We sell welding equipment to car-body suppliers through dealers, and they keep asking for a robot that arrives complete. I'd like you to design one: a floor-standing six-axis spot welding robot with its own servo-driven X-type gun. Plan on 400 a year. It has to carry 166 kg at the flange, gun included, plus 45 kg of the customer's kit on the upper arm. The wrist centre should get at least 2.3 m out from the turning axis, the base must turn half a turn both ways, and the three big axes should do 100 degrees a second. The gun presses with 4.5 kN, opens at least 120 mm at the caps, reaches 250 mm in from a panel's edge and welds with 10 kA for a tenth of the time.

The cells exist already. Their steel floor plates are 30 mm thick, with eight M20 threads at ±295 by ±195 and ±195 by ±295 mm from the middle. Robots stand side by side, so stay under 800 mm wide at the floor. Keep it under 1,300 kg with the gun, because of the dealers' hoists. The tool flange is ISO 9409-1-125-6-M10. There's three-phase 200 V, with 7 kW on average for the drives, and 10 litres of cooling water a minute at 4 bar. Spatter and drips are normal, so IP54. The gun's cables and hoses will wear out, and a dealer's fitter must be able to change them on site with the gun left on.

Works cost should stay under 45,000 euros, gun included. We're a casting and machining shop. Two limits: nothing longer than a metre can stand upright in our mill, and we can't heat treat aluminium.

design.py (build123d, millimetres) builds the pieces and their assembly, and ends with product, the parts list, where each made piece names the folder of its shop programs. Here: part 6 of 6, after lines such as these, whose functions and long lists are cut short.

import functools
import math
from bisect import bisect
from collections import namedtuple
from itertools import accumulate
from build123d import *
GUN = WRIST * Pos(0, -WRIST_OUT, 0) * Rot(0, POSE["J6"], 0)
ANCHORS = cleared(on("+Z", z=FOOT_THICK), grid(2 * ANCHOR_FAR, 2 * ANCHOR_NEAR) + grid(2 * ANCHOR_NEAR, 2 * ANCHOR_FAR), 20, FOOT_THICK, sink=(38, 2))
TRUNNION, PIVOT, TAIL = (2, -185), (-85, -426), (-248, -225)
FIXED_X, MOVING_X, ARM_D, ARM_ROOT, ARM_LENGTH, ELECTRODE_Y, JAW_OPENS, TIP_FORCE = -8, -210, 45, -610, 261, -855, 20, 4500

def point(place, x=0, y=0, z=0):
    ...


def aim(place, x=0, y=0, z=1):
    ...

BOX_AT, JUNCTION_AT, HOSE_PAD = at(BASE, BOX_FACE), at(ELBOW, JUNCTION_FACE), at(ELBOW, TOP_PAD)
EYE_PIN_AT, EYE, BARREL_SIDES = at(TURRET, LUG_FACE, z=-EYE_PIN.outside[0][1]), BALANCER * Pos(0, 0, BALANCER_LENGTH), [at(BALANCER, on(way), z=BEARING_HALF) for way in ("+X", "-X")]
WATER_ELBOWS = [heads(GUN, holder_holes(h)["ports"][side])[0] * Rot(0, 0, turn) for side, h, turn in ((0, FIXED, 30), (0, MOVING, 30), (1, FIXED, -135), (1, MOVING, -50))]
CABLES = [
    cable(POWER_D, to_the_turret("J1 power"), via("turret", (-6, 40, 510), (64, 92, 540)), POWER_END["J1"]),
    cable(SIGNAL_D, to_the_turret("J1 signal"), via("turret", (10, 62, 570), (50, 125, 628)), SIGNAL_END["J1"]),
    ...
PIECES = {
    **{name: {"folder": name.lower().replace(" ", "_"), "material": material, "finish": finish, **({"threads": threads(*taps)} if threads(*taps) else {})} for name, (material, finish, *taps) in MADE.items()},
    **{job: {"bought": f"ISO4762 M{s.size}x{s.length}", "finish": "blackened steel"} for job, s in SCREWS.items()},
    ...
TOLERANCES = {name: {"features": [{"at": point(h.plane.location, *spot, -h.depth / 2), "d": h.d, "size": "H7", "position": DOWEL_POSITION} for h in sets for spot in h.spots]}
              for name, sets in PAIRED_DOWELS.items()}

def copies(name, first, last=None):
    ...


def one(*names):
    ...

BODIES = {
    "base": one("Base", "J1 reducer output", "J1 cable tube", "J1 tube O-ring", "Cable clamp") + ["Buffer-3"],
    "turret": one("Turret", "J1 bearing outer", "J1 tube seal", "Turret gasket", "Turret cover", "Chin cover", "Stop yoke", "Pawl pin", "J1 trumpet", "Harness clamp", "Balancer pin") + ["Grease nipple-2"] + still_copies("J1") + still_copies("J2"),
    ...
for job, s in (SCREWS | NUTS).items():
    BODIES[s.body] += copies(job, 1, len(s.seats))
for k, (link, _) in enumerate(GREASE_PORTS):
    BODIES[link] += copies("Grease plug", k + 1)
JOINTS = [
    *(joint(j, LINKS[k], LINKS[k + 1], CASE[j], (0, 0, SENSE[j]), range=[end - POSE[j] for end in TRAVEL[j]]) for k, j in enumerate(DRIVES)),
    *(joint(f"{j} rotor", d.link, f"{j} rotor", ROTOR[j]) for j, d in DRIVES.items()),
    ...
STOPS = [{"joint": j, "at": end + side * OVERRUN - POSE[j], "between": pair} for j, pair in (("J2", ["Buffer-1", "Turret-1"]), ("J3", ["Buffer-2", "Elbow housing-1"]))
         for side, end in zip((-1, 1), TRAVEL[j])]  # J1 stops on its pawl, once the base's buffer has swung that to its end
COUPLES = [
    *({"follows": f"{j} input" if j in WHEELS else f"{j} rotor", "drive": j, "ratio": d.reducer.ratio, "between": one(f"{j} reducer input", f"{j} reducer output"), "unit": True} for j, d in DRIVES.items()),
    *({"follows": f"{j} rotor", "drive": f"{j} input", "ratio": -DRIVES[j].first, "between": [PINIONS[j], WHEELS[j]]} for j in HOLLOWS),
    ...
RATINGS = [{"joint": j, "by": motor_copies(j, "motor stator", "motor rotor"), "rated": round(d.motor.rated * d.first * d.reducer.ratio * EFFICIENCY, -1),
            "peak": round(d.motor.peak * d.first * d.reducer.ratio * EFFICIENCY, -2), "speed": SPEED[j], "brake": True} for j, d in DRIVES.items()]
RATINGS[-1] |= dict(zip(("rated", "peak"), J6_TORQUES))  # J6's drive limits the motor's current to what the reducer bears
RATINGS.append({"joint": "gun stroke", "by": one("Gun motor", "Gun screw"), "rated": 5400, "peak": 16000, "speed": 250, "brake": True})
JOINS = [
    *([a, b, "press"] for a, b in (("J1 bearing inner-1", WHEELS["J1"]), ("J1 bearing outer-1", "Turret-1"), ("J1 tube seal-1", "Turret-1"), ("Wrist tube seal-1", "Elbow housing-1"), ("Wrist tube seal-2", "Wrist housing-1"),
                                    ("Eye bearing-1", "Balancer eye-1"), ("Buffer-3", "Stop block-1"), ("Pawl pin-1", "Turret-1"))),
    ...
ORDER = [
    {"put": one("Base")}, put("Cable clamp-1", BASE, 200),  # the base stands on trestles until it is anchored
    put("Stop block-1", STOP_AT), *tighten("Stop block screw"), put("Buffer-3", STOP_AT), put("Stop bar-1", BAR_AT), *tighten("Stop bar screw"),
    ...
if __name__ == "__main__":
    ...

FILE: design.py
    product = {
        "name": "Spot welding robot, 166 kg class, with servo X-gun",
        "yearly": 400,
        "pieces": PIECES,
        "bodies": BODIES,
        "joins": JOINS,
        "joints": JOINTS,
        "loops": [{"between": ["balancer rod", "turret"], "at": point(EYE), "axis": aim(EYE, 1, 0, 0)}, {"between": ["gun rod", "jaw"], "at": point(GUN, *TAIL), "axis": aim(GUN)}],
        "stops": STOPS,
        "followers": [{"joint": "stop pawl", "between": ["Stop pawl-1", "Buffer-3"], "pushed": True}],
        "couples": COUPLES,
        "drives": RATINGS,
        "tools": [{"on": "Tool flange-1", "at": point(GUN), "payload_kg": 166}],  # the gun that is drawn is part of this payload, and not on top of it
        "cables": CABLES,
        "tolerances": TOLERANCES,
        "order": ORDER,
        "show": [{"move": {"gun stroke": 70, "J2": 8, "J3": -22, "J5": -10}, "seconds": 1},
                 {"move": {"J1": 40, "J2": 35, "J3": -35, "J4": 50, "J5": -20, "J6": -60}, "seconds": 1.5},
                 {"move": {"gun stroke": 0}, "seconds": 0.4}, {"move": {"gun stroke": 30}, "seconds": 0.3},
                 {"move": {"J1": 32, "J6": -68}, "seconds": 0.4}, {"move": {"gun stroke": 0}, "seconds": 0.3}, {"move": {"gun stroke": 70}, "seconds": 0.4},
                 {"move": {"J1": 0, "J2": 0, "J3": 0, "J4": 0, "J5": 0, "J6": 0}, "seconds": 1.5}, {"move": {"gun stroke": 0}, "seconds": 0.4}],
        "stands": False,
        "mounted": one("Base") + copies("Anchor bolt", 1, len(ANCHORS.spots)),
        "spec": {"grams": 960000 + 68000,
                 "ip": 54, "volts": 200, "watts": 7000, "mates": [["Tool flange-1", "PCD 125"]],
                 "work": [{"drive": "gun stroke", "by": "motor", "out": "jaw", "travel": JAW_OPENS - 1, "newtons": TIP_FORCE * (PIVOT[1] - ELECTRODE_Y), "rated": RATINGS[-1]["peak"]}],
                 "loads": [{"on": "Tool flange-1", "newtons": 1630, "way": [0, 0, -1], "at": point(GUN)}, {"on": "Elbow housing-1", "newtons": 440, "way": [0, 0, -1], "at": point(HOSE_PAD)},
                           *({"in": arm, "bar": 4} for arm in copies("Electrode arm", 1, 2))],
                 "flows": [{"of": "water", "bar": 4, "in": point(WATER_ELBOWS[a], 8, 0, 12), "out": point(WATER_ELBOWS[b], 8, 0, 12), "bore": 3} for a, b in ((1, 3), (2, 0))]},
    }
